Primary-school teachers want a first lesson in solar power that ends with something that drives away. A science-kit brand will sell them a wooden solar rover that each child builds and takes home. It should read at once as an exploration rover, with some character, and show plainly how light becomes motion. It drives straight ahead on classroom floors and dry playgrounds. Nothing in it may need charging or replacing.

The brand has its kits made under contract. The maker runs moulding presses, stamping presses, wood routers, laser cutters, printing and die-cutting lines and a toolroom. It buys turned and wire parts, fasteners, motors, batteries, electronics and packaging nearby.

| Need | Target or limit |
|---|---|
| Volume | 20,000 kits a year |
| Built size, to fit a classroom locker | 120 long x 120 wide x 125 mm high |
| Mass | 80 g at most |
| Supply | sunlight only; 2 V, 0.24 W in full sun |
| Top speed, so that a child can catch it | 2 m/s at most |
| Starting | by itself on a level floor at 60% of full sun |
| Slope | 5% in full sun |
| Ground clearance | at least 3 mm |
| Rough handling | a hand leaning on the main platform with 50 N; a wheel flicked by hand, 0.015 N m at the driven axle |
| Building | one 45-minute lesson, ages 8 and up, without tools, glue or soldering |
| Safety | EN 71-1 |
| Cost | USD 3.00 packed, ex works; USD 12,000 for all tooling |

The designer's answer:

**What 0.24 W can push**

The slope decides the drive, so I start there, at the full 80 g. That is a weight of 0.78 N. Dry 2 mm axles in wooden holes cost about 2% of it (friction 0.3 x 1 mm / 15 mm on a 30 mm wheel) and rolling about 1.5%, so drag is 0.027 N. A 5% slope adds 0.039 N. At 15 mm radius the driven axle needs 1.0 mN m.

I choose a stock RF-300 solar motor, 24.4 mm across and 12.3 mm long. I take it at 4,500 rpm, with 30 mA to turn itself and 3.1 mN m for each further ampere. The supply gives 120 mA, so the motor stalls at 90 mA x 3.1 = 0.28 mN m. Direct drive falls far short. With 90% efficiency I need a ratio of at least 1.0 / (0.28 x 0.9) = 4.0.

A rubber belt would forgive poor alignment, but 1 N of belt pull on a dry axle costs 0.3 mN m, over a quarter of what I have. Two gear stages would need another shaft and another set of holes. One spur pair is enough: 10 teeth driving 44, module 0.5, ratio 4.4. It gives 1.1 mN m at the axle and 1,020 rpm, which is 1.6 m/s. The large gear is 23.3 mm across, so it clears the floor by 15 - 11.65 = 3.35 mm. The clearance limit leaves little room for a bigger one.

The motor lies straight above the front axle. A mast with a boxy head, which gives the rover its character, stands just in front of it, so the driven wheels carry well over half the weight. Even half, at a friction of 0.3, holds 0.12 N against the 0.074 N the motor can pull.

**A frame without screws**

A moulded tub would locate everything in one piece, but it needs a large tool and hides the works. Flat pieces that slot together need no tool of their own, and slotting them is the lesson. I cut all 21 from 2.5 mm plywood by laser. One thickness lets them share a sheet. Fixed slots are 0.1 mm smaller than their tabs, and sliding ones 0.2 mm larger. The sheet is measured for each batch and the slots follow it.

A 55 mm wide base deck joins two side plates, which carry the axles. A bulkhead drops into slots in the side plates' posts and spreads into two arms for the solar panels. The deck's face grain runs across. A 50 N hand in mid-span bends it with 50 x 55 / 4 = 690 N mm. Over a 40 mm strip that is about 17 MPa, with a sag near 0.5 mm. The hand rests near the back, so each rear wheel takes about 21 N. Its lever to the side plate is 10.2 mm, which puts 270 MPa in the 2 mm axle. Soft wire would bend close to that, so the axles are cold-drawn C45, nickel plated.

**Holding 13.8 mm between gears in plywood**

The gears are the one place where wood must be accurate. A motor bracket with an adjuster would cost parts and need a tool. Instead the round can sinks into a window in the base deck and rests on the window's two short edges. At that height the can's chord is 22.83 mm. The window is 22.73 mm, and the edges bed in by the difference. A second deck above has a window of 19.60 mm on a chord of 19.70 mm, so it bows slightly and holds the can down.

I make the teeth deep to suit the frame. The pair turns freely from 13.55 mm between centres and keeps a contact ratio over 1 up to 14.0 mm. On its wheels it runs at 13.8 mm. Lifted, the axle drops 0.2 mm in its 2.2 mm holes, to 14.0 mm. The can clears the axle by 0.6 mm.

The axle floats 0.8 mm endways. The pinion is therefore 10 mm long against a gear only 1.5 mm thick, and the gear's slot in the deck still clears it by 0.6 mm at either end of the float.

A flicked wheel puts 15 N mm on the axle, or 1.3 N on a tooth. Wheels and gears grip plain shafts with four small crush ribs in each bore. I estimate a hold of 50 to 70 N mm, which needs testing.

Wheels, gear and pinion are moulded, since 80,000 wheels and 20,000 of each gear a year can carry their tools. The wheels are PP, the gear acetal and the pinion PA6. Each bore is straight only where it grips; its mouth is drafted. The wheel's bore is blind, so the axle's end sets the end play and stays covered.

**Sun, shade and wires**

One large panel would lie over the wiring. Two 40 mm panels, each 2 V and 60 mA, flank it and leave a 26 mm gap through which small fingers reach the levers of a two-pole spring terminal block. In parallel they give 2 V x 120 mA = 0.24 W. Panels and block are held by double-sided foam tape.

The cell strips lie across the rover. With the sun dead ahead and partway up, the 42 mm head shades at most 3.4 mm of each 28.5 mm strip. Laid lengthwise, the innermost strip could lose 3.5 mm of its 5.8 mm width, and in series that would throttle the panel.

Six leads come ready soldered. The panel leads loop over the rear deck, without clips, and enter the block from behind; the motor's enter from the front. Swapping the motor leads reverses the rover.

**Building it, and getting back in**

The gear comes pressed on its axle and the pinion on the motor, because both need a controlled depth. The child lays the geared axle under the deck, slides on the side plates, pushes the bulkhead down, feeds in the rear axle and presses on the wheels. The mast follows, then the motor, then the upper deck, locked by a T-shaped key through the mast. Three more keys carry three oval collars, and a fifth holds the head's floor. The rest of the head, the terminal block, shelves and panels complete it, and the leads are clamped last.

To reach the motor, free the leads and pull mast, head and upper deck up together. With the block's foam tape that deck is 25 mm wide, and it just passes between the panels, with 0.5 mm to spare on each side. Whether children stick the panels on that truly has to be tried.

**Against the brief**

- Volume: to be tested. The small bridges that hold the pieces in their sheet are not drawn yet.
- Size: met, 106.5 x 106 x 111.5 mm in the 120 x 120 x 125 mm allowed.
- Mass: met by estimate. My first figure was 62 g; adding up the pieces gives about 70 g.
- Supply: met by the panels' rating, 2 V and 0.24 W.
- Nothing to charge or replace: there is no battery, but the life of the motor's brushes isn't shown. It needs the motor maker's figure or an endurance run.
- Straight running on floors and playgrounds: to be tested. The axles can skew by the 0.2 mm of play in their holes, and rough ground may cost more than my 1.5% for rolling.
- Speed: 1.6 m/s calculated, to be tested.
- Starting: to be tested. At 60% sun the pull is 42 mA x 3.1 x 4.4 x 0.9 / 15 mm = 0.034 N, against 0.027 N of drag.
- Slope: to be tested. The wheels have 0.074 N for a need of 0.067 N.
- Clearance: met, 3.35 mm under the gear for the 3 mm asked.
- Hand and flicked wheel: to be tested, above all the axle holes and press fits.
- Lesson time: to be tested. No step needs tools, glue or soldering.
- EN 71-1: to be tested. The gears are open. The motor puts only about 0.1 N on a tooth, but a flicked wheel puts 1.3 N there. If that can pinch a finger, the mesh needs a guard, which isn't in the model yet.
- Cost: not costed. Cut plywood, one gear stage, only three moulds and stock electrical parts serve it.

The weak spot is the mesh. Cuts, sheet and can may shift the centres by 0.2 mm either way, and there is no adjuster. A motor pushed down too hard binds the gears, so the child must stop when it seats and check that the wheels turn. At the wide end, a lifted rover's gears fall below a contact ratio of 1 and may run unevenly. That stays open: before release, the 0.4 mm spread and the 0.2 mm play in the axle holes must shrink from 0.6 to at most 0.45 mm together, and the nominal 13.8 mm must come down to suit, so that the centres stay between 13.55 and 14.0 mm, lifted or not.

design.py (build123d, millimetres) builds the pieces and their assembly, and ends with product, the parts list, where each made piece names the folder of its shop programs. Its other words: bodies: what moves as one, the first standing still; joins: how the copies of a body hold; joints: a tree, each at 0 in the pose drawn; couples: gears, screws, belts and cables; rolls: how it runs on the floor; cables: drawn only; order: each copy with the way it comes from, and how far; show: about six seconds of the product at work; along: threaded on before the wire is fixed; yearly: how many are made in a year; spec: the ratings, loads, sizes and flows of such a product; drives: what moves each axis.

FILE: design.py
"""Wooden solar rover kit: slotted plywood on four moulded wheels, driven by two panels, one motor and one spur pair.
x is the rover's left, the nose points to -y, and the front axle lies at y = 0."""
import math

from build123d import *


# Plywood and its joints
PLY = 2.5  # set to each batch of sheet as measured; every slot follows it
GRIP = 0.1  # a fixed slot is this much smaller than its tab; a trial joint sets the kerf for each batch
SLIDE = 0.2  # a sliding slot is this much larger
TAB = 10
TAB_LEAD = 0.3  # chamfer on a tab's corners
SCORE_W, SCORE_DEEP = 0.3, 0.3

# Running gear
WHEEL_R = 15
AXLE_Z = WHEEL_R
WHEELBASE = 55
AXLE_D, AXLE_L, AXLE_LEAD = 2, 90, 0.3
AXLE_HOLE = 2.2
HOLE_Z = AXLE_Z - (AXLE_HOLE - AXLE_D) / 2  # the rover's weight lays the top of each hole on its axle
END_PLAY = 0.8

# Wheels and gears on plain 2 mm shafts. Each bore clears its shaft, and only four crush ribs, 0.2 wide and 0.08 tight, grip it.
# They give way before the hub does: the push is 50 to 70 N, the hold as many N mm, and the hub's mean hoop stress 25 MPa at most.
BORE_D, BORE_DRAFT, BORE_LEAD = 2.1, 0.5, 0.3
CRUSH_RIBS, CRUSH_D, CRUSH_ARC, CRUSH_RAMP = 4, 1.92, 12, 0.5

# Chassis
HALF_W = 30
INNER_X = HALF_W - PLY
NOSE_Y, TAIL_Y = -21.5, 74
DECK_TOP = 24.5
DECK_MID = DECK_TOP - PLY / 2
RAIL_H, RAIL_R = 9, 1.5
LOBE_R = 7  # carries the axle hole
POST_Y, POST_W, POST_TOP = WHEELBASE / 2, 18, 54.5
MID_SLOT, MID_SLOT_R = 9, 1
MID_TAB = MID_SLOT - 2 * MID_SLOT_R
GEAR_X, GEAR_SLOT_L = 16.3, 24
GEAR_SLOT_W = 3.5  # 0.6 clear of the gear at each end of the axle's play
BEDDING = 0.1  # what the two sharp edges under the motor yield as it is pushed home and keyed down; 0.13 of its height
SEAT_MARK_W, SEAT_MARK_L = 16, 26  # long enough to keep off the edges that carry the motor

# Bulkhead and shelves
SADDLE_TOP, SADDLE_HALF = 36, 13.3
BULKHEAD_TAB_X = 10
BRACKET_Z, BRACKET_TOE = 39, 0.5
BAR_Z, BAR_L, BAR_R = 50.2, 27.5, 2.5
ARM_X, ARM_W = 31, 15.5  # middle of each arm's top, and its width under the bar
SHELF_X, SHELF_W, SHELF_L, SHELF_R = 31.5, 31, 27.5, 2.5

# Mast, collars and motor deck
MAST_Y = -15.7
MAST_W, FOOT_W = 15, 20
COLLAR_W, COLLAR_L = 23, 14
COLLAR_Z, COLLAR_PITCH, COLLARS = 54, 12.5, 3
COLLAR_ZS = [COLLAR_Z + k * COLLAR_PITCH for k in range(COLLARS)]
KEY_W, KEY_CAP, KEY_R, KEY_HEEL_R = 9.5, 3.3, 2.2, 1
SHANK_W, SHANK_L, SHANK_R = 4.5, 6, 2
MOTOR_DECK_TOP = SADDLE_TOP + PLY
MOTOR_DECK_END = 32.5
TONGUE_W, TONGUE_H = 10, 10  # the mast's round top inside the head

# Head: depths from the cheeks' front edge, heights from their lower edge
HEAD_Y, HEAD_Z = -32.5, 88
HEAD_W, HEAD_L, HEAD_H, HEAD_R = 42, 32, 23.5, 1
HEAD_IN = HEAD_W - 2 * PLY
CROWN_L, NAPE_H = 23.2, 9.3
HEAD_TAB = 9.5
FACE_AT, FACE_TAB_AT = 2, 9.8
ROOF_AT, ROOF_FROM, ROOF_L, ROOF_TAB_AT = 19.5, 0.3, 21.5, 10.7
FLOOR_AT, FLOOR_TAB_AT = 1.5, 18.3
FLOOR_Z = HEAD_Z + FLOOR_AT
KEY_ZS = [MOTOR_DECK_TOP, *[z - PLY for z in COLLAR_ZS], FLOOR_Z + PLY]  # over the motor deck, under each collar, over the head's floor
EYE_PITCH, EYE_AT, EYE_D, PUPIL_D = 19.6, 10, 11.6, 6

# Wheel: z runs outward from the open rim
WHEEL_W = 12.5
WHEEL_X = 33.8
DRAFT = 1  # degrees
LUGS, LUG_W, BLOCK_W = 18, 2.2, 2.6
BAND_FROM, BAND_TO, BAND_R = 3.9, 6.4, 14.75
RIBS, RIB_ROOT, RIB_TIP, RIB_ROOT_R = 84, 0.8, 0.4, 14.65
CARCASS_R, TYRE_WALL = 14.35, 1.05
SHOULDER_Z, SHOULDER_R, SIDEWALL_Z, SIDEWALL_R = 9, 14.1, 11.5, 11.4
LUG_R, LUG_CORNER, LUG_TOP, LUG_FOOT_R, LUG_CREST_R = 14.7, 1.7, 12.2, 10.8, 12
RIM_R, DISC_T = 10.5, 2.1
SPOKES, SPOKE_W, WINDOW_IN, WINDOW_OUT, WINDOW_R = 6, 1.6, 4.3, 9, 0.7
DIMPLE_D, DIMPLE_AT, DIMPLE_DEEP = 1.2, 3, 0.5
NUT_OUT, NUT_IN, NUT_DEEP = 3.3, 2, 0.3
HUB_D = 4.4
HUB_END = HALF_W + END_PLAY / 2 - WHEEL_X
WHEEL_GRIP = 7.5
BORE_END = AXLE_L / 2 - WHEEL_X
HUB_FILLET = 0.5
WHEEL_TURN = -6

# Spur pair, module 0.5, 20 degrees
# The teeth are deep, for a wooden frame: the gear's long tips run in the pinion's undercut roots.
# They turn freely from 13.55 between centres, and keep a contact ratio over 1 up to 14.
MODULE, PRESSURE_ANGLE, ROOT_ROUND = 0.5, 20, 0.25
GEAR_TEETH, GEAR_D, GEAR_ROOT_D, GEAR_THINNING, GEAR_T = 44, 23.3, 20.6, 0.05, 1.5
GEAR_HUB_D, GEAR_HUB_L, GEAR_GRIP = 5, 4, 4.5
PINION_TEETH, PINION_SHIFT, PINION_D, PINION_ROOT_D, PINION_L, PINION_X = 10, 0.3, 6.3, 3.8, 10, 9.4
PINION_TAPER, PINION_VENT = 0.1, 1.5
PINION_SEAT, PINION_GRIP = 7, 4
CENTRES = 13.8  # on its wheels, in the middle of that range, with a contact ratio of 1.35; lifted, the axle drops to 14
MOTOR_Z = AXLE_Z + CENTRES

# Round solar motor: z runs along the shaft from the middle of the can
MOTOR = "RF-300 solar DC motor 24.4 x 12.3, 0.5-3 V, 30 mA, 4500 rpm, plain 2 mm shaft"
CAN_R, CAN_L = 12.2, 12.3
CAN_WALL, CAN_EDGE = 0.5, 0.9
CRIMPS, CRIMP_W, CRIMP_DEEP, CRIMP_TURN = 4, 2, 0.4, 25
BOSS_D, BOSS_H, BUSH_D, BUSH_L = 6.5, 1, 5, 2.2
CAN_HOLE_D, CAN_HOLE_AT, CAN_HOLE_TURN = 1.4, 8, 40
CAP_T, CAP_BOSS_D, CAP_BOSS_H = 0.8, 6, 1.2
VENT_AT, VENT_W, VENT_ARC, VENT_TURN = 4, 0.8, 50, 48
CAP_HOLE_D, CAP_HOLE_AT, CAP_HOLE_TURN = 1.3, 5.8, 135
EMBOSS_D, EMBOSS_AT, EMBOSS_DEEP, EMBOSS_TURN = 2, 7.7, 0.2, 28
SHAFT_D, SHAFT_FROM, SHAFT_TO, BEARING_BORE = 2, -6.7, PINION_X + PINION_SEAT, 2.04
MAGNET_T, MAGNET_FROM, MAGNET_TO, MAGNET_ARC = 2, -2.5, 5, 140
CORE_R, CORE_FROM, CORE_T, CORE_HUB_R, POLE_W, SHOE_T, SHOE_ARC = 9.4, -0.4, 3.2, 2.2, 2, 1, 96
COIL_FROM, COIL_L, COIL_T = 2.8, 5, 1.3
ROTOR_PLAY = 0.1  # at each end
COMMUTATOR_D, COMMUTATOR_FROM, COMMUTATOR_TO = 3.4, -5.1, -2.2
BRUSH_T, BRUSH_W, BRUSH_AT, BRUSH_KNEE = 0.15, 1, -4.1, 6
OUTLET_FROM, OUTLET_TO, OUTLET_W, OUTLET_H, OUTLET_AT = CAN_R - 2, CAN_R, 3, 2.9, -2.2
TAG_END, TAG_PITCH = CAN_R + 1, 1.3

# Panels, foam tape and terminal block
SOLAR = "solar panel 40 x 40, 2 V, 60 mA"
PANEL, PANEL_T, PANEL_X, BOARD_T, RESIN_SLOPE = 40, 2.5, 33, 0.7, 4.3
CELLS, CELL_L, CELL_W, CELL_PITCH, CELL_T = 4, 28.5, 5.8, 8.4, 0.2
RIBBON_AT, RIBBON_W, RIBBON_L = 13.5, 0.8, 38
SOLDER_AT, SOLDER_PITCH, SOLDER_D, SOLDER_H = -16.5, 8, 3, 1.2
PAD_W, PAD_L, PAD_R = 25, 20, 0.5
PANEL_PAD_T, TERMINAL_PAD_T = 3, 2
PAD_Y = 24.5
SHELF_TOP = POST_TOP + PLY
PANEL_Z = SHELF_TOP + PANEL_PAD_T
TERMINAL = "CH-2 spring terminal block, 2 poles, 10 A"
BLOCK_Y, BLOCK_Z = 23.5, MOTOR_DECK_TOP + TERMINAL_PAD_T
POLE_PITCH, POLE_WIDE, POLE_L, POLE_H, POLE_EDGE = 9.6, 6.4, 18, 7, 0.4
MOUTH_W, MOUTH_H, MOUTH_Z = 3.8, 3.4, 2.6
WEB_L, WEB_H, WEB_HOLE = 9, 5, 2.4
LEVER_W, LEVER_L, LEVER_NOSE, LEVER_DIP, LEVER_TOP, LEVER_EDGE = 4.4, 15, 4.7, 2.7, 5.8, 0.5
POCKET_W, POCKET_L, POCKET_H, LEVER_SEAM = 2.8, 1.5, 2.8, 0.2
CLAMP_T, CLAMP_L, CLAMP_LEAF, CLAMP_HEEL = 0.3, 17, 3.2, 0.9

ON_BASE = (Align.CENTER, Align.CENTER, Align.MIN)


def tabs(places, length):
    """Tabs for an outline: each stands one thickness out from its place, toward its angle."""
    with BuildSketch(mode=Mode.PRIVATE) as tab:
        Rectangle(PLY, length, align=(Align.MIN, Align.CENTER))
        chamfer(tab.vertices().group_by(Axis.X)[-1], TAB_LEAD)
    return [Location((x, y, 0), angle) * tab.sketch for x, y, angle in places]


def can_chord(z):
    """The width of the motor's can at that height."""
    return 2 * math.sqrt(CAN_R**2 - (z - MOTOR_Z) ** 2)


def make_base_deck():
    """Origin: on the underside, over the middle of the front axle. The face grain runs across, from one side plate to the other.
    The RF-300's can rests on the window's two short edges, which set the mesh: they lie its chord apart, less only what they bed in."""
    with BuildPart() as deck:
        with BuildSketch():
            with Locations((0, NOSE_Y)):
                Rectangle(2 * INNER_X, TAIL_Y - NOSE_Y, align=(Align.CENTER, Align.MIN))
            for x, angle in ((INNER_X, 0), (-INNER_X, 180)):
                add(tabs([(x, 0, angle), (x, WHEELBASE, angle)], TAB))
                add(tabs([(x, POST_Y, angle)], MID_TAB))
            with Locations((0, MAST_Y), (BULKHEAD_TAB_X, POST_Y), (-BULKHEAD_TAB_X, POST_Y)):
                Rectangle(TAB - GRIP, PLY - GRIP, mode=Mode.SUBTRACT)
            Rectangle(CAN_L - GRIP, can_chord(DECK_TOP) - BEDDING, mode=Mode.SUBTRACT)
            with Locations((GEAR_X, 0)):
                Rectangle(GEAR_SLOT_W, GEAR_SLOT_L, mode=Mode.SUBTRACT)
        extrude(amount=PLY)
        with BuildSketch(Plane.XY.offset(PLY)):  # scored line round the motor's seat
            Rectangle(SEAT_MARK_W + SCORE_W, SEAT_MARK_L + SCORE_W)
            Rectangle(SEAT_MARK_W - SCORE_W, SEAT_MARK_L - SCORE_W, mode=Mode.SUBTRACT)
        extrude(amount=-SCORE_DEEP, mode=Mode.SUBTRACT)
    return deck.part


def make_side_plate():
    """Origin: over the front axle, level with the middle of the deck."""
    with BuildPart() as plate:
        with BuildSketch() as outline:
            with Locations((NOSE_Y, 0)):
                Rectangle(TAIL_Y - NOSE_Y, RAIL_H, align=(Align.MIN, Align.CENTER))
            fillet(outline.vertices(), RAIL_R)
            with Locations((0, -RAIL_H / 2), (WHEELBASE, -RAIL_H / 2)):
                Circle(LOBE_R)
            with Locations((POST_Y, 0)):
                Rectangle(POST_W, POST_TOP - DECK_MID, align=(Align.CENTER, Align.MIN))
                RectangleRounded(MID_SLOT, PLY - GRIP, MID_SLOT_R, mode=Mode.SUBTRACT)
            with Locations((POST_Y, BRACKET_Z - DECK_MID)):
                Rectangle(PLY - GRIP, POST_TOP - BRACKET_Z, align=(Align.CENTER, Align.MIN), mode=Mode.SUBTRACT)
            chamfer(outline.vertices().group_by(Axis.Y)[-1].sort_by(Axis.X)[1:3], TAB_LEAD)  # leads the bulkhead in
            with Locations((0, 0), (WHEELBASE, 0)):
                Rectangle(TAB - GRIP, PLY - GRIP, mode=Mode.SUBTRACT)
                with Locations((0, HOLE_Z - DECK_MID)):
                    Circle(AXLE_HOLE / 2, mode=Mode.SUBTRACT)
        extrude(amount=PLY)
    return plate.part


def make_bulkhead():
    """Origin: the middle of the edge that stands on the deck."""
    saddle, bracket, bar, top = (z - DECK_TOP for z in (SADDLE_TOP, BRACKET_Z, BAR_Z, POST_TOP))
    with BuildPart() as bulkhead:
        with BuildSketch() as outline:
            Polygon((0, 0), (INNER_X, 0), (INNER_X, bracket), (HALF_W + BRACKET_TOE, bracket), (ARM_X + ARM_W / 2, bar),
                    (ARM_X + BAR_L / 2, bar), (ARM_X + BAR_L / 2, top), (ARM_X - BAR_L / 2, top), (ARM_X - BAR_L / 2, bar),
                    (ARM_X - ARM_W / 2, bar), (SADDLE_HALF, saddle), (0, saddle), align=None)
            fillet(outline.vertices().group_by(Axis.Y)[-2].filter_by(lambda v: math.isclose(abs(v.X - ARM_X), BAR_L / 2)), BAR_R)
            add(tabs([(BULKHEAD_TAB_X, 0, -90)], TAB))
            add(tabs([(SHELF_X, top, 90)], TAB))  # carries the shelf
            mirror(about=Plane.YZ)
            add(tabs([(0, saddle, 90)], TAB))  # holds the motor deck
        extrude(amount=PLY)
    return bulkhead.part


def make_panel_shelf():
    with BuildPart() as shelf:
        with BuildSketch():
            RectangleRounded(SHELF_W, SHELF_L, SHELF_R)
            Rectangle(TAB - GRIP, PLY - GRIP, mode=Mode.SUBTRACT)
        extrude(amount=PLY)
    return shelf.part


def make_motor_deck():
    """Origin: on the underside, over the middle of the motor.
    Its window is short by the grip, so that the deck bows 0.07 over the RF-300's can and holds it down on its seat."""
    with BuildPart() as deck:
        with BuildSketch() as outline:
            with Locations((0, MAST_Y)):
                Rectangle(COLLAR_W, MOTOR_DECK_END - MAST_Y, align=(Align.CENTER, Align.MIN))
                fillet(outline.vertices().group_by(Axis.Y)[-1], RAIL_R)
                Ellipse(COLLAR_W / 2, COLLAR_L / 2)
                Rectangle(MAST_W + SLIDE, PLY + SLIDE, mode=Mode.SUBTRACT)
            Rectangle(CAN_L - GRIP, can_chord(SADDLE_TOP) - GRIP, mode=Mode.SUBTRACT)
            with Locations((0, POST_Y)):
                Rectangle(TAB - GRIP, PLY - GRIP, mode=Mode.SUBTRACT)
        extrude(amount=PLY)
    return deck.part


def make_mast():
    """Origin: the middle of the edge that stands on the deck."""
    neck = FLOOR_Z - DECK_TOP
    with BuildPart() as mast:
        with BuildSketch():
            Rectangle(FOOT_W, SADDLE_TOP - DECK_TOP, align=(Align.CENTER, Align.MIN))
            Rectangle(MAST_W, neck, align=(Align.CENTER, Align.MIN))
            with Locations((0, neck)):
                SlotOverall(2 * TONGUE_H, TONGUE_W, rotation=90)
            add(tabs([(0, 0, -90)], TAB))
            with Locations([(0, z + PLY / 2 - DECK_TOP) for z in KEY_ZS]):
                Rectangle(SHANK_W - GRIP, PLY - GRIP, mode=Mode.SUBTRACT)
        extrude(amount=PLY)
    return mast.part


def make_collar():
    with BuildPart() as collar:
        with BuildSketch():
            Ellipse(COLLAR_W / 2, COLLAR_L / 2)
            Rectangle(MAST_W + SLIDE, PLY + SLIDE, mode=Mode.SUBTRACT)
        extrude(amount=PLY)
    return collar.part


def make_mast_key():
    """A cap that stops on the mast's front, and a round-nosed shank through it. Origin: the middle of the shoulder."""
    with BuildPart() as key:
        with BuildSketch() as outline:
            Rectangle(KEY_W, KEY_CAP, align=(Align.CENTER, Align.MAX))
            fillet(outline.vertices().group_by(Axis.Y)[0], KEY_R)
            fillet(outline.vertices().group_by(Axis.Y)[-1], KEY_HEEL_R)
            Rectangle(SHANK_W, SHANK_L, align=(Align.CENTER, Align.MIN))
            fillet(outline.vertices().group_by(Axis.Y)[-1], SHANK_R)
        extrude(amount=PLY)
    return key.part


def make_head_cheek():
    """Origin: the lower front corner."""
    with BuildPart() as cheek:
        with BuildSketch() as outline:
            Polygon((0, 0), (HEAD_L, 0), (HEAD_L, NAPE_H), (CROWN_L, HEAD_H), (0, HEAD_H), align=None)
            fillet(outline.vertices(), HEAD_R)
            with Locations((ROOF_TAB_AT, ROOF_AT + PLY / 2), (FLOOR_TAB_AT, FLOOR_AT + PLY / 2)):
                Rectangle(HEAD_TAB - GRIP, PLY - GRIP, mode=Mode.SUBTRACT)
            with Locations((FACE_AT + PLY / 2, FACE_TAB_AT)):
                Rectangle(PLY - GRIP, HEAD_TAB - GRIP, mode=Mode.SUBTRACT)
        extrude(amount=PLY)
    return cheek.part


def head_board(start, end, tab_at):
    """The outline of a board that lies between the cheeks, with one tab for each."""
    with BuildSketch(mode=Mode.PRIVATE) as board:
        with Locations((0, start)):
            Rectangle(HEAD_IN, end - start, align=(Align.CENTER, Align.MIN))
        add(tabs([(HEAD_IN / 2, tab_at, 0), (-HEAD_IN / 2, tab_at, 180)], HEAD_TAB))
    return board.sketch


def make_head_face():
    with BuildPart() as face:
        extrude(head_board(0, ROOF_AT, FACE_TAB_AT), amount=PLY)
        with BuildSketch(Plane.XY.offset(PLY)):  # the eyes
            with Locations((EYE_PITCH / 2, EYE_AT), (-EYE_PITCH / 2, EYE_AT)):
                for d in (EYE_D, PUPIL_D):
                    Circle((d + SCORE_W) / 2)
                    Circle((d - SCORE_W) / 2, mode=Mode.SUBTRACT)
        extrude(amount=-SCORE_DEEP, mode=Mode.SUBTRACT)
    return face.part


def make_head_roof():
    with BuildPart() as roof:
        extrude(head_board(ROOF_FROM, ROOF_FROM + ROOF_L, ROOF_TAB_AT), amount=PLY)
    return roof.part


def make_head_floor():
    with BuildPart() as floor:
        extrude(head_board(FACE_AT + PLY, HEAD_L, FLOOR_TAB_AT), amount=PLY)
        with BuildSketch():
            with Locations((0, MAST_Y - HEAD_Y)):
                Rectangle(TONGUE_W - GRIP, PLY - GRIP)
        extrude(amount=PLY, mode=Mode.SUBTRACT)
    return floor.part


def lean(height, draft=DRAFT):
    """How far a drafted wall leans over that height."""
    return height * math.tan(math.radians(draft))


def ribbed_bore(depth, grip, lead=BORE_LEAD):
    """The room for a shaft in a hub, from its mouth at z = 0: a drafted guide, then a straight seat with the crush ribs."""
    wall, start = BORE_D / 2, depth - grip - CRUSH_RAMP
    mouth = wall + lean(start - BORE_LEAD, BORE_DRAFT)
    with BuildPart(mode=Mode.PRIVATE) as rib:
        with BuildSketch(Plane.XZ):
            Polygon((wall, start), (wall, depth), (CRUSH_D / 2, depth), (CRUSH_D / 2, depth - grip), align=None)
        revolve(axis=Axis.Z, revolution_arc=CRUSH_ARC)
    with BuildPart(mode=Mode.PRIVATE) as bore:
        with BuildSketch(Plane.XZ):
            Polygon((0, 0), (mouth + lead, 0), (mouth, BORE_LEAD), (wall, start), (wall, depth), (0, depth), align=None)
        revolve(axis=Axis.Z)
        with PolarLocations(0, CRUSH_RIBS, start_angle=-CRUSH_ARC / 2):
            add(rib.part, mode=Mode.SUBTRACT)
    return bore.part


def wheel_room():
    """The hollow of the wheel, from the open rim to the back of the spokes, with the hub left standing."""
    rim, knee, back = CARCASS_R - TYRE_WALL, SHOULDER_R - TYRE_WALL, WHEEL_W - DISC_T
    with BuildPart(mode=Mode.PRIVATE) as room:
        with BuildSketch(Plane.XZ) as section:
            with BuildLine():
                Polyline((SIDEWALL_R, back), (HUB_D / 2 + lean(back - HUB_END), back), (HUB_D / 2 + lean(-HUB_END), 0), (rim, 0), (knee, SHOULDER_Z - TYRE_WALL / 2))
                TangentArc((SIDEWALL_R, back), (knee, SHOULDER_Z - TYRE_WALL / 2), tangent=(1, 0))
            make_face()
            fillet(section.vertices().sort_by_distance((0, back))[0], HUB_FILLET)
        revolve(axis=Axis.Z)
    return room.part


def make_wheel():
    with BuildPart(mode=Mode.PRIVATE) as lug:  # one block of the outer shoulder
        with BuildSketch(Plane.XZ) as side:
            Polygon((LUG_FOOT_R, BAND_TO), (LUG_R, BAND_TO), (LUG_R - lean(LUG_TOP - BAND_TO), LUG_TOP), (LUG_CREST_R, LUG_TOP), (LUG_FOOT_R, SIDEWALL_Z), align=None)
            fillet(side.vertices().group_by(Axis.Y)[-1].sort_by(Axis.X)[-1], LUG_CORNER)
        revolve(axis=Axis.Z)
        with BuildSketch(Plane.XY.offset(BAND_TO)):
            Rectangle(2 * WHEEL_R, LUG_W + 2 * lean(LUG_TOP - BAND_TO), align=(Align.MIN, Align.CENTER))
        extrude(amount=WHEEL_W - BAND_TO, taper=DRAFT, mode=Mode.INTERSECT)
    with BuildPart(mode=Mode.PRIVATE) as block:  # one shallow block of the inner half
        Cone(LUG_R - lean(BAND_FROM), LUG_R, BAND_FROM, align=(Align.CENTER, Align.CENTER, Align.MIN))
        with BuildSketch(Plane.XY.offset(BAND_FROM)):
            with Locations((RIM_R, 0)):
                Rectangle(WHEEL_R, BLOCK_W, align=(Align.MIN, Align.CENTER))
        extrude(amount=-BAND_FROM, taper=DRAFT, mode=Mode.INTERSECT)
    with BuildPart() as wheel:
        with BuildSketch(Plane.XZ):  # carcass, rim and hub
            with BuildLine():
                Polyline((SIDEWALL_R, SIDEWALL_Z), (RIM_R + lean(WHEEL_W - SIDEWALL_Z), SIDEWALL_Z), (RIM_R, WHEEL_W), (0, WHEEL_W), (0, HUB_END),
                         (HUB_D / 2, HUB_END), (HUB_D / 2 + lean(-HUB_END), 0), (CARCASS_R, 0), (CARCASS_R + lean(BAND_FROM), BAND_FROM),
                         (BAND_R, BAND_FROM), (BAND_R, BAND_TO), (CARCASS_R, BAND_TO), (SHOULDER_R, SHOULDER_Z))
                TangentArc((SIDEWALL_R, SIDEWALL_Z), (SHOULDER_R, SHOULDER_Z), tangent=(1, 0))
            make_face()
        revolve(axis=Axis.Z)
        with PolarLocations(0, LUGS):
            add(lug.part)
        with PolarLocations(0, LUGS, start_angle=180 / LUGS):
            add(block.part)
        with BuildSketch(Plane.XY.offset(BAND_FROM)):  # band of fine ribs
            with PolarLocations(0, RIBS):
                Polygon((RIB_ROOT_R, -RIB_ROOT / 2), (WHEEL_R, -RIB_TIP / 2), (WHEEL_R, RIB_TIP / 2), (RIB_ROOT_R, RIB_ROOT / 2), align=None)
        extrude(amount=BAND_TO - BAND_FROM)
        add(wheel_room(), mode=Mode.SUBTRACT)
        with BuildSketch(Plane.XY.offset(WHEEL_W)) as windows:
            Circle(WINDOW_OUT)
            RegularPolygon(WINDOW_IN, SPOKES, major_radius=False, rotation=90, mode=Mode.SUBTRACT)
            with PolarLocations(0, SPOKES, start_angle=90):
                Rectangle(RIM_R, SPOKE_W, align=(Align.MIN, Align.CENTER), mode=Mode.SUBTRACT)
            fillet(windows.vertices(), WINDOW_R)
        extrude(amount=-DISC_T, mode=Mode.SUBTRACT)
        with BuildSketch(Plane.XY.offset(WHEEL_W)):
            with PolarLocations(DIMPLE_AT, SPOKES):
                Circle(DIMPLE_D / 2)
        extrude(amount=-DIMPLE_DEEP, mode=Mode.SUBTRACT)
        with BuildSketch(Plane.XY.offset(WHEEL_W)):  # the hub nut's outline
            RegularPolygon(NUT_OUT / 2, 6, major_radius=False, rotation=90)
            RegularPolygon(NUT_IN / 2, 6, major_radius=False, rotation=90, mode=Mode.SUBTRACT)
        extrude(amount=-NUT_DEEP, mode=Mode.SUBTRACT)
        with Locations((0, 0, HUB_END)):  # the axle stops on the bore's floor, which sets the end play
            add(ribbed_bore(BORE_END - HUB_END, WHEEL_GRIP), mode=Mode.SUBTRACT)
    return wheel.part


def make_axle():
    """Plain wire, pointed at both ends."""
    with BuildPart() as axle:
        Cylinder(AXLE_D / 2, AXLE_L)
        chamfer(axle.edges().filter_by(GeomType.CIRCLE), AXLE_LEAD)
    return axle.part


def involute(teeth, tip_d, root_d, shift=0, thinning=0, inset=0):
    """The outline of a spur wheel, with round roots and one tooth on +x, drawn in all round by the inset."""
    alpha, pitch_r = math.radians(PRESSURE_ANGLE), MODULE * teeth / 2
    base_r, root_r, tip_r = pitch_r * math.cos(alpha), root_d / 2 - inset, tip_d / 2 - inset
    half = (MODULE * (math.pi / 2 + 2 * shift * math.tan(alpha)) - thinning) / (2 * pitch_r) + math.tan(alpha) - alpha - inset / base_r
    start = max(base_r, root_r + ROOT_ROUND)
    flank = []
    for k in range(6):
        r = start + (tip_r - start) * (k / 5) ** 1.5
        roll = math.acos(base_r / r)
        flank.append((r, half - math.tan(roll) + roll))
    foot, step = flank[0][1], 2 * math.pi / teeth

    def at(r, angle):
        return r * math.cos(angle), r * math.sin(angle)

    with BuildSketch(mode=Mode.PRIVATE) as outline:
        with BuildLine():
            for k in range(teeth):
                mid = k * step
                for side in (-1, 1):
                    Spline([at(r, mid + side * a) for r, a in flank])
                ThreePointArc(at(tip_r, mid - flank[-1][1]), at(tip_r, mid), at(tip_r, mid + flank[-1][1]))
                ThreePointArc(at(start, mid + foot), at(root_r, mid + step / 2), at(start, mid + step - foot))
        make_face()
    return outline.sketch


def make_axle_gear():
    with BuildPart() as gear:
        extrude(involute(GEAR_TEETH, GEAR_D, GEAR_ROOT_D, thinning=GEAR_THINNING), amount=GEAR_T, dir=(0, 0, 1))
        with BuildSketch():
            Circle(GEAR_HUB_D / 2)
        extrude(amount=-GEAR_HUB_L, taper=DRAFT)
        fillet(gear.edges().filter_by(GeomType.CIRCLE).filter_by(lambda e: math.isclose(e.radius, GEAR_HUB_D / 2)), HUB_FILLET)
        with Locations((0, 0, -GEAR_HUB_L)):
            add(ribbed_bore(GEAR_HUB_L + GEAR_T, GEAR_GRIP), mode=Mode.SUBTRACT)
    return gear.part


def make_pinion():
    """Origin: the end toward the motor. The shaft stops on the step in the bore."""
    with BuildPart() as pinion:
        with BuildSketch():  # the teeth taper for the mould
            add(involute(PINION_TEETH, PINION_D, PINION_ROOT_D, PINION_SHIFT, inset=PINION_TAPER))
        with BuildSketch(Plane.XY.offset(PINION_L)):
            add(involute(PINION_TEETH, PINION_D, PINION_ROOT_D, PINION_SHIFT))
        loft(ruled=True)
        add(ribbed_bore(PINION_SEAT, PINION_GRIP, lead=BORE_LEAD / 3), mode=Mode.SUBTRACT)
        with BuildSketch(Plane.XY.offset(PINION_SEAT)):
            Circle(PINION_VENT / 2)
        extrude(amount=PINION_L - PINION_SEAT, taper=BORE_DRAFT, mode=Mode.SUBTRACT)
    return pinion.part


def tape_pad(thickness):
    """Foam tape, sticky on both faces."""
    with BuildPart() as pad:
        with BuildSketch():
            RectangleRounded(PAD_W, PAD_L, PAD_R)
        extrude(amount=thickness)
    return pad.part


def make_panel_pad():
    return tape_pad(PANEL_PAD_T)


def make_terminal_pad():
    return tape_pad(TERMINAL_PAD_T)


# The bought motor


def lead_outlet():
    """The end cap's block that carries both tags out through the can."""
    with BuildSketch(Plane.XY.offset(-CAN_L / 2), mode=Mode.PRIVATE) as outlet:
        with Locations((OUTLET_FROM, OUTLET_AT)):
            Rectangle(OUTLET_TO - OUTLET_FROM, OUTLET_W, align=(Align.MIN, Align.CENTER))
    return outlet.sketch


def make_motor_can():
    with BuildPart() as can:
        Cylinder(CAN_R, CAN_L)
        fillet(can.edges().sort_by(Axis.Z)[-1], CAN_EDGE)
        offset(amount=-CAN_WALL, openings=can.faces().sort_by(Axis.Z)[0])
        with Locations((0, 0, CAN_L / 2)):
            Cylinder(BOSS_D / 2, BOSS_H, align=ON_BASE)
            fillet(can.edges().sort_by(Axis.Z)[-1], CAN_WALL)
            Cylinder(BUSH_D / 2, 2 * BUSH_L, mode=Mode.SUBTRACT)
            with PolarLocations(CAN_HOLE_AT, 6, start_angle=CAN_HOLE_TURN):
                Cylinder(CAN_HOLE_D / 2, 2 * CAN_WALL, mode=Mode.SUBTRACT)
        with Locations((0, 0, -CAN_L / 2)):  # the rim is crimped on the end cap
            with PolarLocations(CAN_R, CRIMPS, start_angle=CRIMP_TURN):
                Box(4 * CAN_WALL, CRIMP_W, CRIMP_DEEP, align=ON_BASE, mode=Mode.SUBTRACT)
        extrude(lead_outlet(), amount=OUTLET_H, mode=Mode.SUBTRACT)
    return can.part


def make_motor_bush():
    with BuildPart() as bush:
        with BuildSketch(Plane.XY.offset(CAN_L / 2 + BOSS_H)):
            Circle(BUSH_D / 2)
            Circle(BEARING_BORE / 2, mode=Mode.SUBTRACT)
        extrude(amount=-BUSH_L)
    return bush.part


def make_motor_magnet():
    with BuildPart() as magnet:
        with BuildSketch(Plane.XZ):
            with Locations((CAN_R - CAN_WALL, MAGNET_FROM)):
                Rectangle(MAGNET_T, MAGNET_TO - MAGNET_FROM, align=(Align.MAX, Align.MIN))
        revolve(axis=Axis.Z, revolution_arc=MAGNET_ARC)
    return magnet.part


def brush(side):
    """A leaf from the commutator to its solder tag."""
    touch, tag = side * (COMMUTATOR_D + BRUSH_T) / 2, OUTLET_AT + side * TAG_PITCH / 2
    path = [(-SHAFT_D / 2, touch), (BRUSH_KNEE, touch), (OUTLET_FROM - CAN_WALL, tag), (TAG_END, tag)]
    with BuildPart(mode=Mode.PRIVATE) as leaf:
        with BuildSketch(Plane.XY.offset(BRUSH_AT - BRUSH_W / 2)):
            Polygon(*[(x, y - BRUSH_T / 2) for x, y in path], *[(x, y + BRUSH_T / 2) for x, y in path[::-1]], align=None)
        extrude(amount=BRUSH_W)
    return leaf.part


def make_motor_plus_brush():
    return brush(-1)


def make_motor_minus_brush():
    return brush(1)


def make_motor_end_cap():
    with BuildPart() as cap:
        with BuildSketch(Plane.XY.offset(-CAN_L / 2)):
            Circle(CAN_R - CAN_WALL)
            for turn in (0, 180):
                SlotArc(Edge.make_circle(VENT_AT, start_angle=VENT_TURN + turn, end_angle=VENT_TURN + turn + VENT_ARC), VENT_W, mode=Mode.SUBTRACT)
            with PolarLocations(CAP_HOLE_AT, 4, start_angle=CAP_HOLE_TURN):
                Circle(CAP_HOLE_D / 2, mode=Mode.SUBTRACT)
        extrude(amount=CAP_T)
        with BuildSketch(Plane.XY.offset(-CAN_L / 2)):
            with PolarLocations(EMBOSS_AT, 2, start_angle=EMBOSS_TURN):
                Circle(EMBOSS_D / 2)
        extrude(amount=EMBOSS_DEEP, mode=Mode.SUBTRACT)
        with BuildSketch(Plane.XY.offset(-CAN_L / 2)):
            Circle(CAP_BOSS_D / 2)
        extrude(amount=-CAP_BOSS_H)
        fillet(cap.edges().sort_by(Axis.Z)[0], CAN_WALL)
        with Locations((0, 0, SHAFT_FROM - ROTOR_PLAY)):  # rear bearing
            Cylinder(BEARING_BORE / 2, CAN_L, align=ON_BASE, mode=Mode.SUBTRACT)
        extrude(lead_outlet(), amount=OUTLET_H)
        add([brush(1), brush(-1)], mode=Mode.SUBTRACT)
    return cap.part


def make_motor_armature():
    """Shaft, three-pole core, commutator and thrust collar."""
    with BuildPart() as armature:
        with Locations((0, 0, SHAFT_FROM)):
            Cylinder(SHAFT_D / 2, SHAFT_TO - SHAFT_FROM, align=ON_BASE)
        chamfer(armature.edges().sort_by(Axis.Z)[-1], AXLE_LEAD)
        with Locations((0, 0, COMMUTATOR_FROM)):
            Cylinder(COMMUTATOR_D / 2, COMMUTATOR_TO - COMMUTATOR_FROM, align=ON_BASE)
        with Locations((0, 0, CORE_FROM)):
            Cylinder(COMMUTATOR_D / 2, CAN_L / 2 + BOSS_H - BUSH_L - ROTOR_PLAY - CORE_FROM, align=ON_BASE)
        with BuildSketch(Plane.XY.offset(CORE_FROM)):
            Circle(CORE_R)
            Circle(CORE_R - SHOE_T, mode=Mode.SUBTRACT)
            with PolarLocations(CORE_R, 3, start_angle=60):
                Rectangle(4 * SHOE_T, 2 * CORE_R * math.sin(math.radians(60 - SHOE_ARC / 2)), mode=Mode.SUBTRACT)
            Circle(CORE_HUB_R)
            with PolarLocations(0, 3):
                Rectangle(CORE_R - SHOE_T / 2, POLE_W, align=(Align.MIN, Align.CENTER))
        extrude(amount=CORE_T)
    return armature.part


def make_motor_winding():
    """Three coils of one wire, whose ends run together to the commutator."""
    with BuildPart(mode=Mode.PRIVATE) as coil:
        with BuildSketch(Plane.YZ.offset(COIL_FROM)):
            with Locations((0, CORE_FROM + CORE_T / 2)):
                RectangleRounded(POLE_W + 2 * COIL_T, CORE_T + 2 * COIL_T, COIL_T)
                Rectangle(POLE_W, CORE_T, mode=Mode.SUBTRACT)
        extrude(amount=COIL_L)
    with BuildPart() as winding:
        with PolarLocations(0, 3):
            add(coil.part)
        with BuildSketch(Plane.XY.offset(CORE_FROM - COIL_T / 2)):
            Circle(COIL_FROM + COIL_T / 2)
            Circle(COMMUTATOR_D / 2, mode=Mode.SUBTRACT)
        extrude(amount=-COIL_T)
    return winding.part


# The bought solar panel: the ribbon lies on its outer side, +x

CELL_YS = [(k - (CELLS - 1) / 2) * CELL_PITCH for k in range(CELLS)]


def make_solar_cell():
    with BuildPart() as cell:
        with BuildSketch(Plane.XY.offset(PANEL_T)):
            with Locations((RIBBON_AT - RIBBON_W / 2, 0)):
                Rectangle(CELL_L, CELL_W, align=(Align.MAX, Align.CENTER))
        extrude(amount=-CELL_T)
    return cell.part


def dome_section():
    """Through the board and its dome of resin, either way."""
    with BuildSketch(mode=Mode.PRIVATE) as section:
        with BuildLine():
            Polyline((PANEL / 2 - RESIN_SLOPE, PANEL_T), (0, PANEL_T), (0, 0), (PANEL / 2, 0), (PANEL / 2, BOARD_T))
            TangentArc((PANEL / 2 - RESIN_SLOPE, PANEL_T), (PANEL / 2, BOARD_T), tangent=(1, 0))
        make_face()
        mirror(about=Plane.YZ)
    return section.sketch


def make_solar_ribbon():
    """The tinned strip that joins the cells in series, and runs partway down the dome at both ends."""
    section = dome_section()
    with BuildPart() as ribbon:
        with BuildSketch(Plane.YZ.offset(RIBBON_AT)):
            add(section)
            with Locations((0, -CELL_T)):
                add(section, mode=Mode.SUBTRACT)
            Rectangle(RIBBON_L, 4 * PANEL_T, mode=Mode.INTERSECT)
        extrude(amount=RIBBON_W / 2, both=True)
    return ribbon.part


def make_solar_panel():
    """The backing board under its dome of resin, with two solder points beneath."""
    section, cell, ribbon = dome_section(), make_solar_cell(), make_solar_ribbon()
    with BuildPart() as panel:
        for plane, mode in ((Plane.XZ, Mode.ADD), (Plane.YZ, Mode.INTERSECT)):
            extrude(plane * section, amount=PANEL, both=True, mode=mode)
        with Locations([(0, y) for y in CELL_YS]):
            add(cell, mode=Mode.SUBTRACT)
        add(ribbon, mode=Mode.SUBTRACT)
        with Locations((SOLDER_AT, SOLDER_PITCH / 2), (SOLDER_AT, -SOLDER_PITCH / 2)):
            Cone(SOLDER_D / 4, SOLDER_D / 2, SOLDER_H, align=(Align.CENTER, Align.CENTER, Align.MAX))
    return panel.part


# The bought terminal block: its poles run along y


def make_terminal_block():
    nose, tail = -LEVER_L / 2, LEVER_L / 2
    with BuildPart(mode=Mode.PRIVATE) as lever:
        with BuildSketch(Plane.YZ) as side:
            with BuildLine():
                Polyline((nose + LEVER_W / 2, LEVER_NOSE), (nose, LEVER_NOSE), (nose, -POLE_EDGE), (tail, -POLE_EDGE), (tail, LEVER_TOP - LEVER_W / 2))
                Spline((nose + LEVER_W / 2, LEVER_NOSE), (-LEVER_W / 8, LEVER_DIP), (tail - LEVER_W / 2, LEVER_TOP), tangents=((1, -0.8), (1, 0)))
                TangentArc((tail - LEVER_W / 2, LEVER_TOP), (tail, LEVER_TOP - LEVER_W / 2), tangent=(1, 0))
            make_face()
        extrude(amount=LEVER_W / 2, both=True)
        with BuildSketch(Plane.XY.offset(-POLE_EDGE)) as plan:
            Rectangle(LEVER_W, LEVER_L)
            fillet(plan.vertices().group_by(Axis.Y)[-1], LEVER_W / 2 - LEVER_EDGE)
            fillet(plan.vertices().group_by(Axis.Y)[0], LEVER_EDGE)
        extrude(amount=2 * LEVER_TOP, mode=Mode.INTERSECT)
        with Locations((0, nose), (0, tail)):  # each end stands on two legs
            Box(POCKET_W, 2 * POCKET_L, POCKET_H, align=ON_BASE, mode=Mode.SUBTRACT)
    with BuildPart() as block:
        with GridLocations(POLE_PITCH, 0, 2, 1):
            Box(POLE_WIDE, POLE_L, POLE_H, align=ON_BASE)
        fillet(block.edges().filter_by(Axis.Z), POLE_EDGE)
        with BuildSketch():
            Rectangle(POLE_PITCH, WEB_L)
            Circle(WEB_HOLE / 2, mode=Mode.SUBTRACT)
        extrude(amount=WEB_H)
        with GridLocations(POLE_PITCH, 0, 2, 1):
            with Locations((0, 0, POLE_H)):  # the lever stands in a slot
                Box(LEVER_W + 2 * LEVER_SEAM, LEVER_L + 2 * LEVER_SEAM, 2 * POLE_EDGE, mode=Mode.SUBTRACT)
                add(lever.part)
            with Locations((0, 0, MOUTH_Z)):
                Box(MOUTH_W, POLE_L, MOUTH_H, align=ON_BASE, mode=Mode.SUBTRACT)
    return block.part


def make_terminal_clamp():
    """One pole's steel strip: a floor, and at each end a leaf that pinches the wires against the roof."""
    end, tip = CLAMP_L / 2, CLAMP_L / 2 - CLAMP_LEAF
    with BuildPart() as clamp:
        with BuildSketch(Plane.YZ):
            Polygon((0, 0), (end, 0), (end, CLAMP_HEEL), (tip, MOUTH_H), (tip, MOUTH_H - CLAMP_T), (end - CLAMP_T, CLAMP_HEEL - CLAMP_T / 2),
                    (end - CLAMP_T, CLAMP_T), (0, CLAMP_T), align=None)
            mirror(about=Plane.YZ)
        extrude(amount=MOUTH_W / 2, both=True)
    return clamp.part


def lengthwise(x, y, z):
    """A flat piece that stands along the rover, its thickness from x toward the left; also what turns about x."""
    return Location(Plane((x, y, z), x_dir=(0, 1, 0), z_dir=(1, 0, 0)))


def crosswise(y, z):
    """A flat piece that stands across the rover, the middle of its thickness at y."""
    return Location(Plane((0, y + PLY / 2, z), x_dir=(1, 0, 0), z_dir=(0, -1, 0)))

MOTOR_PLACE = lengthwise(0, 0, MOTOR_Z)
PANEL_PLACES = [Location((PANEL_X, POST_Y, PANEL_Z)), Location((-PANEL_X, POST_Y, PANEL_Z), 180)]
WHEEL_PLACES = [Location((0, y, 0), turn) * lengthwise(WHEEL_X, 0, AXLE_Z) * Rot(Z=WHEEL_TURN) for y in (0, WHEELBASE) for turn in (0, 180)]

if __name__ == "__main__":
    side_plate, shelf, collar, key, cheek = make_side_plate(), make_panel_shelf(), make_collar(), make_mast_key(), make_head_cheek()
    wheel, axle, pad = make_wheel(), make_axle(), make_panel_pad()
    magnet, clamp = make_motor_magnet(), make_terminal_clamp()
    panel, cell, ribbon = make_solar_panel(), make_solar_cell(), make_solar_ribbon()
    assembly = Compound(children=[
        Location((0, 0, DECK_TOP - PLY)) * make_base_deck(),  # Base deck-1
        *[lengthwise(x, 0, DECK_MID) * side_plate for x in (INNER_X, -HALF_W)],  # Side plate
        crosswise(POST_Y, DECK_TOP) * make_bulkhead(),  # Bulkhead-1
        *[Location((x, POST_Y, POST_TOP)) * shelf for x in (SHELF_X, -SHELF_X)],  # Panel shelf
        Location((0, 0, SADDLE_TOP)) * make_motor_deck(),  # Motor deck-1
        crosswise(MAST_Y, DECK_TOP) * make_mast(),  # Mast-1
        *[Location((0, MAST_Y, z)) * collar for z in COLLAR_ZS],  # Collar
        *[Location((0, MAST_Y - PLY / 2, z)) * key for z in KEY_ZS],  # Mast key
        *[lengthwise(x, HEAD_Y, HEAD_Z) * cheek for x in (HEAD_IN / 2, -HEAD_W / 2)],  # Head cheek
        crosswise(HEAD_Y + FACE_AT + PLY / 2, HEAD_Z) * make_head_face(),  # Head face-1
        Location((0, HEAD_Y, HEAD_Z + ROOF_AT)) * make_head_roof(),  # Head roof-1
        Location((0, HEAD_Y, FLOOR_Z)) * make_head_floor(),  # Head floor-1
        *[lengthwise(0, y, AXLE_Z) * axle for y in (0, WHEELBASE)],  # Axle
        *[place * wheel for place in WHEEL_PLACES],  # Wheel
        lengthwise(GEAR_X - GEAR_T / 2, 0, AXLE_Z) * make_axle_gear(),  # Axle gear-1
        lengthwise(PINION_X, 0, MOTOR_Z) * make_pinion(),  # Pinion-1
        MOTOR_PLACE * make_motor_can(),  # Motor can-1
        MOTOR_PLACE * make_motor_end_cap(),  # Motor end cap-1
        MOTOR_PLACE * make_motor_bush(),  # Motor bush-1
        *[MOTOR_PLACE * Rot(Z=turn - MAGNET_ARC / 2) * magnet for turn in (90, 270)],  # Motor magnet
        MOTOR_PLACE * make_motor_plus_brush(),  # Motor plus brush-1
        MOTOR_PLACE * make_motor_minus_brush(),  # Motor minus brush-1
        MOTOR_PLACE * make_motor_armature(),  # Motor armature-1
        MOTOR_PLACE * make_motor_winding(),  # Motor winding-1
        *[Location((x, POST_Y, SHELF_TOP)) * pad for x in (SHELF_X, -SHELF_X)],  # Panel pad
        Location((0, PAD_Y, MOTOR_DECK_TOP)) * make_terminal_pad(),  # Terminal pad-1
        *[place * panel for place in PANEL_PLACES],  # Solar panel
        *[place * Pos(0, y) * cell for place in PANEL_PLACES for y in CELL_YS],  # Solar cell
        *[place * ribbon for place in PANEL_PLACES],  # Solar ribbon
        Location((0, BLOCK_Y, BLOCK_Z)) * make_terminal_block(),  # Terminal block-1
        *[Location((x, BLOCK_Y, BLOCK_Z + MOUTH_Z)) * clamp for x in (POLE_PITCH / 2, -POLE_PITCH / 2)],  # Terminal clamp
    ])


def lead(d, colour, *points):
    """A loose lead on the chassis, through these points."""
    runs = [Vector(b) - Vector(a) for a, b in zip(points, points[1:])]
    ways = [(a / a.length**2 + b / b.length**2).normalized() for a, b in zip([runs[0], *runs], [*runs, runs[-1]])]
    return {"d": d, "finish": f"{colour} plastic", "through": [["chassis", list(p), [round(c, 3) for c in way]] for p, way in zip(points, ways)]}


def copies(name, count, first=1):
    return [f"{name}-{k}" for k in range(first, first + count)]


def plywood(folder):
    return {"folder": folder, "material": "plywood", "finish": "plywood"}


MOTOR_LEAD, PANEL_LEAD = 0.9, 1.2
POLE_X, WIRE_Z, WIRE_APART = POLE_PITCH / 2, BLOCK_Z + MOUTH_Z + 2.3, 0.8
FRONT_CLAMP, REAR_CLAMP = BLOCK_Y - CLAMP_L / 2 + 1.4, BLOCK_Y + CLAMP_L / 2 - 1.4
PLUS_TAG, MINUS_TAG = ((BRUSH_AT, TAG_END, MOTOR_Z + OUTLET_AT + side * TAG_PITCH / 2) for side in (-1, 1))
SOLDER_X, SOLDER_Z = PANEL_X + SOLDER_AT, PANEL_Z - 0.8
FRONT_SOLDER, REAR_SOLDER = POST_Y - SOLDER_PITCH / 2, POST_Y + SOLDER_PITCH / 2
ROTOR = ["Motor armature-1", "Motor winding-1"]
STATOR = ["Motor can-1", "Motor end cap-1", "Motor bush-1", *copies("Motor magnet", 2), "Motor plus brush-1", "Motor minus brush-1"]
RATIO, EFFICIENCY = GEAR_TEETH / PINION_TEETH, 0.9
# In full sun the panels give 120 mA at most, at a stall too; 30 of them turn the motor itself, and each further ampere gives 3.1 mN m.
MOTOR_RPM, RUN_TORQUE, STALL_TORQUE = 4500, 0.0002, 0.00028
UP, DOWN, LEFT, RIGHT, FRONT, REAR = [0, 0, 1], [0, 0, -1], [1, 0, 0], [-1, 0, 0], [0, -1, 0], [0, 1, 0]

product = {
    "name": "Wooden solar rover toy kit",
    "yearly": 20000,
    "pieces": {
        "Base deck": plywood("base_deck"),
        "Side plate": plywood("side_plate"),
        "Bulkhead": plywood("bulkhead"),
        "Panel shelf": plywood("panel_shelf"),
        "Motor deck": plywood("motor_deck"),
        "Mast": plywood("mast"),
        "Collar": plywood("collar"),
        "Mast key": plywood("mast_key"),
        "Head cheek": plywood("head_cheek"),
        "Head face": plywood("head_face"),
        "Head roof": plywood("head_roof"),
        "Head floor": plywood("head_floor"),
        "Axle": {"folder": "axle", "material": "steel C45", "finish": "nickel"},  # cold-drawn wire
        "Wheel": {"folder": "wheel", "material": "PP", "finish": "black plastic"},
        "Axle gear": {"folder": "axle_gear", "material": "acetal (POM)", "finish": "#f25a14 plastic"},
        "Pinion": {"folder": "pinion", "material": "PA6", "finish": "#ff9a12 plastic"},
        "Panel pad": {"folder": "panel_pad", "material": "foam", "finish": "white plastic"},
        "Terminal pad": {"folder": "terminal_pad", "material": "foam", "finish": "white plastic"},
        "Motor can": {"bought": MOTOR, "material": "steel DC01", "finish": "zinc steel", "grams": 5.3},
        "Motor end cap": {"bought": MOTOR, "material": "PA6", "finish": "#a4a6a8 plastic", "grams": 0.6},
        "Motor bush": {"bought": MOTOR, "material": "sintered bronze", "finish": "bronze", "grams": 0.2},
        "Motor magnet": {"bought": MOTOR, "material": "ferrite", "finish": "dark grey plastic", "grams": 1.5},
        "Motor plus brush": {"bought": MOTOR, "material": "phosphor bronze", "finish": "copper", "grams": 0.02},
        "Motor minus brush": {"bought": MOTOR, "material": "phosphor bronze", "finish": "copper", "grams": 0.02},
        "Motor armature": {"bought": MOTOR, "material": "steel C45", "finish": "steel", "grams": 3},
        "Motor winding": {"bought": MOTOR, "material": "copper", "finish": "copper", "grams": 1.4},
        "Solar panel": {"bought": SOLAR, "material": "FR4", "finish": "black plastic", "grams": 4.7},
        "Solar cell": {"bought": SOLAR, "material": "silicon", "finish": "#30345c plastic", "grams": 0.07},
        "Solar ribbon": {"bought": SOLAR, "material": "copper", "finish": "tin", "grams": 0.02},
        "Terminal block": {"bought": TERMINAL, "material": "PA6", "finish": "white plastic", "grams": 1.8},
        "Terminal clamp": {"bought": TERMINAL, "material": "spring steel", "finish": "zinc steel", "grams": 0.25},
    },
    "bodies": {
        "chassis": ["Base deck-1"],
        "front wheels": ["Axle-1", "Axle gear-1", "Wheel-1", "Wheel-2"],
        "rear wheels": ["Axle-2", "Wheel-3", "Wheel-4"],
        "rotor": [*ROTOR, "Pinion-1"],
    },
    "joins": [
        *[[plate, "Base deck-1", "press"] for plate in copies("Side plate", 2)],
        *[["Bulkhead-1", other, "press"] for other in ("Base deck-1", "Motor deck-1", *copies("Panel shelf", 2))],
        *[["Mast-1", other, "press"] for other in ("Base deck-1", "Head floor-1", *copies("Mast key", len(KEY_ZS)))],
        *[[ring, seat, "rests"] for ring, seat in zip(copies("Collar", COLLARS), copies("Mast key", COLLARS, 2))],
        *[[cheek, board, "press"] for cheek in copies("Head cheek", 2) for board in ("Head face-1", "Head roof-1", "Head floor-1")],
        # each window is 0.1 tight on the can's flat ends and bears on its skin with two edges; the lowest key holds the decks together on it
        ["Motor can-1", "Base deck-1", "press"], ["Motor can-1", "Motor deck-1", "press"],
        ["Pinion-1", "Motor armature-1", "press"], ["Axle gear-1", "Axle-1", "press"],
        ["Wheel-1", "Axle-1", "press"], ["Wheel-2", "Axle-1", "press"], ["Wheel-3", "Axle-2", "press"], ["Wheel-4", "Axle-2", "press"],
        # cells and ribbon are soldered together and potted in each panel's resin
        *[[part, f"Solar panel-{k + 1}", "glue"] for k in range(2) for part in (*copies("Solar cell", CELLS, k * CELLS + 1), f"Solar ribbon-{k + 1}")],
        # no glue is spread: the pads are tape, sticky on both faces
        ["Panel pad-1", "Panel shelf-1", "glue"], ["Solar panel-1", "Panel pad-1", "glue"],
        ["Panel pad-2", "Panel shelf-2", "glue"], ["Solar panel-2", "Panel pad-2", "glue"],
        ["Terminal pad-1", "Motor deck-1", "glue"], ["Terminal block-1", "Terminal pad-1", "glue"],
    ],
    "joints": [
        {"name": "front axle", "type": "hinge", "on": "chassis", "moves": "front wheels", "at": [0, 0, AXLE_Z], "axis": LEFT},
        {"name": "rear axle", "type": "hinge", "on": "chassis", "moves": "rear wheels", "at": [0, WHEELBASE, AXLE_Z], "axis": LEFT},
        {"name": "motor shaft", "type": "hinge", "on": "chassis", "moves": "rotor", "at": [0, 0, MOTOR_Z], "axis": LEFT},
    ],
    "couples": [{"follows": "motor shaft", "drive": "front axle", "ratio": -RATIO, "between": ["Pinion-1", "Axle gear-1"]}],
    "rolls": {"along": FRONT, "wheels": [["front axle", "Wheel-1"], ["rear axle", "Wheel-3"]], "driven_by": "front axle"},
    "drives": [{"joint": "front axle", "by": ["Motor can-1", "Motor armature-1"], "rated": round(RUN_TORQUE * RATIO * EFFICIENCY, 5),
                "peak": round(STALL_TORQUE * RATIO * EFFICIENCY, 5), "speed": round(MOTOR_RPM * 6 / RATIO), "brake": False}],
    # One rail: 2 V, 120 mA in full sun, from two panels of 60 mA in parallel. The block's left pole is plus, its right pole minus.
    # The motor is the only load and hangs straight on the rail by two leads. There is no driver, switch, sensor or stop: shade stops it.
    # It starts from about half of full sun. Swapping the motor's leads in the block reverses it.
    "cables": [
        lead(MOTOR_LEAD, "red", PLUS_TAG, (-5.5, 16, 25.5), (-12, 22.5, 25.8), (-18.8, 24, 32), (-19.5, 24, 40.5), (-15.8, 27.5, 44.3), (-10.5, 35, 43),
             (0, 40, 41.2), (10.5, 38.5, 45.5), (12, 30, 47.5), (12.8, 20, 47.9), (13.4, 14, 47.1), (11.2, 10.5, 46.5), (8.5, 9.8, 46),
             (5.8, 11.3, 45.6), (POLE_X, 13.6, WIRE_Z), (POLE_X, FRONT_CLAMP, WIRE_Z)),
        lead(MOTOR_LEAD, "black", MINUS_TAG, (-7.5, 15, 28), (-13, 21.5, 34.2), (-13.4, 27.5, 37.8), (-13.5, 35, 38.5), (-8, 41.5, 38), (3, 43, 37.5),
             (11.5, 38.5, 41.5), (12.8, 28, 43), (11.5, 16, 43.2), (5.5, 9.4, 43.2), (-0.5, 8.8, 44), (-3.7, 10.7, 45),
             (-POLE_X, 13.6, WIRE_Z), (-POLE_X, FRONT_CLAMP, WIRE_Z)),
        # each panel's pair hangs in a loop over the rear deck
        lead(PANEL_LEAD, "red", (SOLDER_X, REAR_SOLDER + 1, SOLDER_Z), (16, 41, 58.8), (13.5, 51, 53.5), (8, 60, 48), (0, 64, 40), (-4, 59, 32), (1, 51, 30.5), (7, 46.5, 37.5),
             (6.3, 40.5, 44.6), (POLE_X + WIRE_APART, 34, WIRE_Z), (POLE_X + WIRE_APART, REAR_CLAMP, WIRE_Z)),
        lead(PANEL_LEAD, "black", (SOLDER_X - 1, FRONT_SOLDER, SOLDER_Z), (13.5, 29, 59), (13.5, 43, 59), (13, 55, 55), (8, 64, 49.5), (-2, 70, 42), (-14, 68, 33.5), (-16.5, 59, 31), (-9, 49.5, 35),
             (-POLE_X + WIRE_APART, 41, 43.5), (-POLE_X + WIRE_APART, 34, WIRE_Z), (-POLE_X + WIRE_APART, REAR_CLAMP, WIRE_Z)),
        lead(PANEL_LEAD, "red", (1 - SOLDER_X, FRONT_SOLDER, SOLDER_Z), (-13.5, 29, 59.2), (-15.5, 41, 59.2), (-15, 51, 58), (-12, 61, 53.5), (-9, 66, 45), (-8.5, 62, 37), (-4, 53.5, 35), (1.5, 47, 39.5),
             (POLE_X - WIRE_APART, 40.5, 44.5), (POLE_X - WIRE_APART, 34, WIRE_Z), (POLE_X - WIRE_APART, REAR_CLAMP, WIRE_Z)),
        lead(PANEL_LEAD, "black", (-SOLDER_X, REAR_SOLDER + 1, SOLDER_Z), (-17.7, 40, 59), (-19, 47, 59.2), (-19, 55, 62), (-15.4, 63, 59.4), (-10.5, 67.5, 54.5), (-4.5, 67, 46.5), (-3, 59.5, 41.5), (-5.5, 50, 42.5),
             (-POLE_X - WIRE_APART, 41, 45), (-POLE_X - WIRE_APART, 34, WIRE_Z), (-POLE_X - WIRE_APART, REAR_CLAMP, WIRE_Z)),
    ],
    "order": [
        # The kit comes with both gears fitted. The axle gear lies face down on a flat nest, and the axle is pressed through it
        # to the floor of the nest's hole, which sets the gear's place from the axle's left end. The pinion is pressed home on its step.
        {"group": "geared axle", "steps": [{"put": ["Axle gear-1"]}, {"put": ["Axle-1"], "from": RIGHT, "travel": 35}]},
        {"group": "motor", "steps": [{"put": [*STATOR, *ROTOR]}, {"put": ["Pinion-1"], "from": LEFT, "travel": 15}]},
        # The builder lays the gear in its slot, and slides the side plates over the axle's ends onto the deck's tabs.
        {"put": ["Base deck-1"]},
        {"put": ["@geared axle"], "from": DOWN, "travel": 20},
        {"put": ["Side plate-2"], "from": RIGHT, "travel": 20},
        {"put": ["Side plate-1"], "from": LEFT, "travel": 20},
        {"put": ["Bulkhead-1"], "from": UP, "travel": 40},
        {"put": ["Axle-2"], "from": RIGHT, "travel": 95},
        {"put": ["Wheel-1", "Wheel-3"], "from": LEFT, "travel": 25},  # with the axle's other end on the table, so that the gear takes no push
        {"put": ["Wheel-2", "Wheel-4"], "from": RIGHT, "travel": 25},
        {"put": ["Mast-1"], "from": UP, "travel": 15},
        {"put": ["@motor"], "from": UP, "travel": 25},
        {"put": ["Motor deck-1"], "from": UP, "travel": 70},
        {"put": ["Mast key-1"], "from": FRONT, "travel": 15},
        *[step for seat, ring in zip(copies("Mast key", COLLARS, 2), copies("Collar", COLLARS))
          for step in ({"put": [seat], "from": FRONT, "travel": 15}, {"put": [ring], "from": UP, "travel": 50})],
        {"put": ["Head floor-1"], "from": UP, "travel": 20},
        {"put": ["Mast key-5"], "from": FRONT, "travel": 25},
        {"group": "hood", "steps": [
            {"put": ["Head cheek-2"]},
            {"put": ["Head face-1"], "from": LEFT, "travel": 10},
            {"put": ["Head roof-1"], "from": LEFT, "travel": 45}]},
        {"put": ["@hood"], "from": RIGHT, "travel": 45},
        {"put": ["Head cheek-1"], "from": LEFT, "travel": 10},
        {"put": ["Terminal pad-1"], "from": UP, "travel": 25},
        {"put": ["Terminal block-1", *copies("Terminal clamp", 2)], "from": UP, "travel": 25},
        {"put": copies("Panel shelf", 2), "from": UP, "travel": 15},
        {"put": copies("Panel pad", 2), "from": UP, "travel": 15},
        {"put": ["Solar panel-1", *copies("Solar cell", CELLS), "Solar ribbon-1"], "from": UP, "travel": 15},
        {"put": ["Solar panel-2", *copies("Solar cell", CELLS, CELLS + 1), "Solar ribbon-2"], "from": UP, "travel": 15},
        # motor and panels come with their leads soldered on; last, all six are clamped in the block
    ],
    "show": [{"move": {"front axle": 180}, "seconds": 1.5}, {"move": {"front axle": 900}, "seconds": 3, "steady": True}, {"move": {"front axle": 1080}, "seconds": 1.5}],
    "spec": {"grams": 62,
             "size": [102, 102, 118],
             "loads": [{"joint": "front axle", "newton_metres": 0.015},  # a flicked wheel that spins the rotor up: twelve times the motor's stall
                       {"on": "Base deck-1", "newtons": 50, "way": DOWN, "at": [0, WHEELBASE - POST_W / 2, DECK_TOP]}],  # a hand that leans on it
             "volts": 2, "watts": 0.24},
}
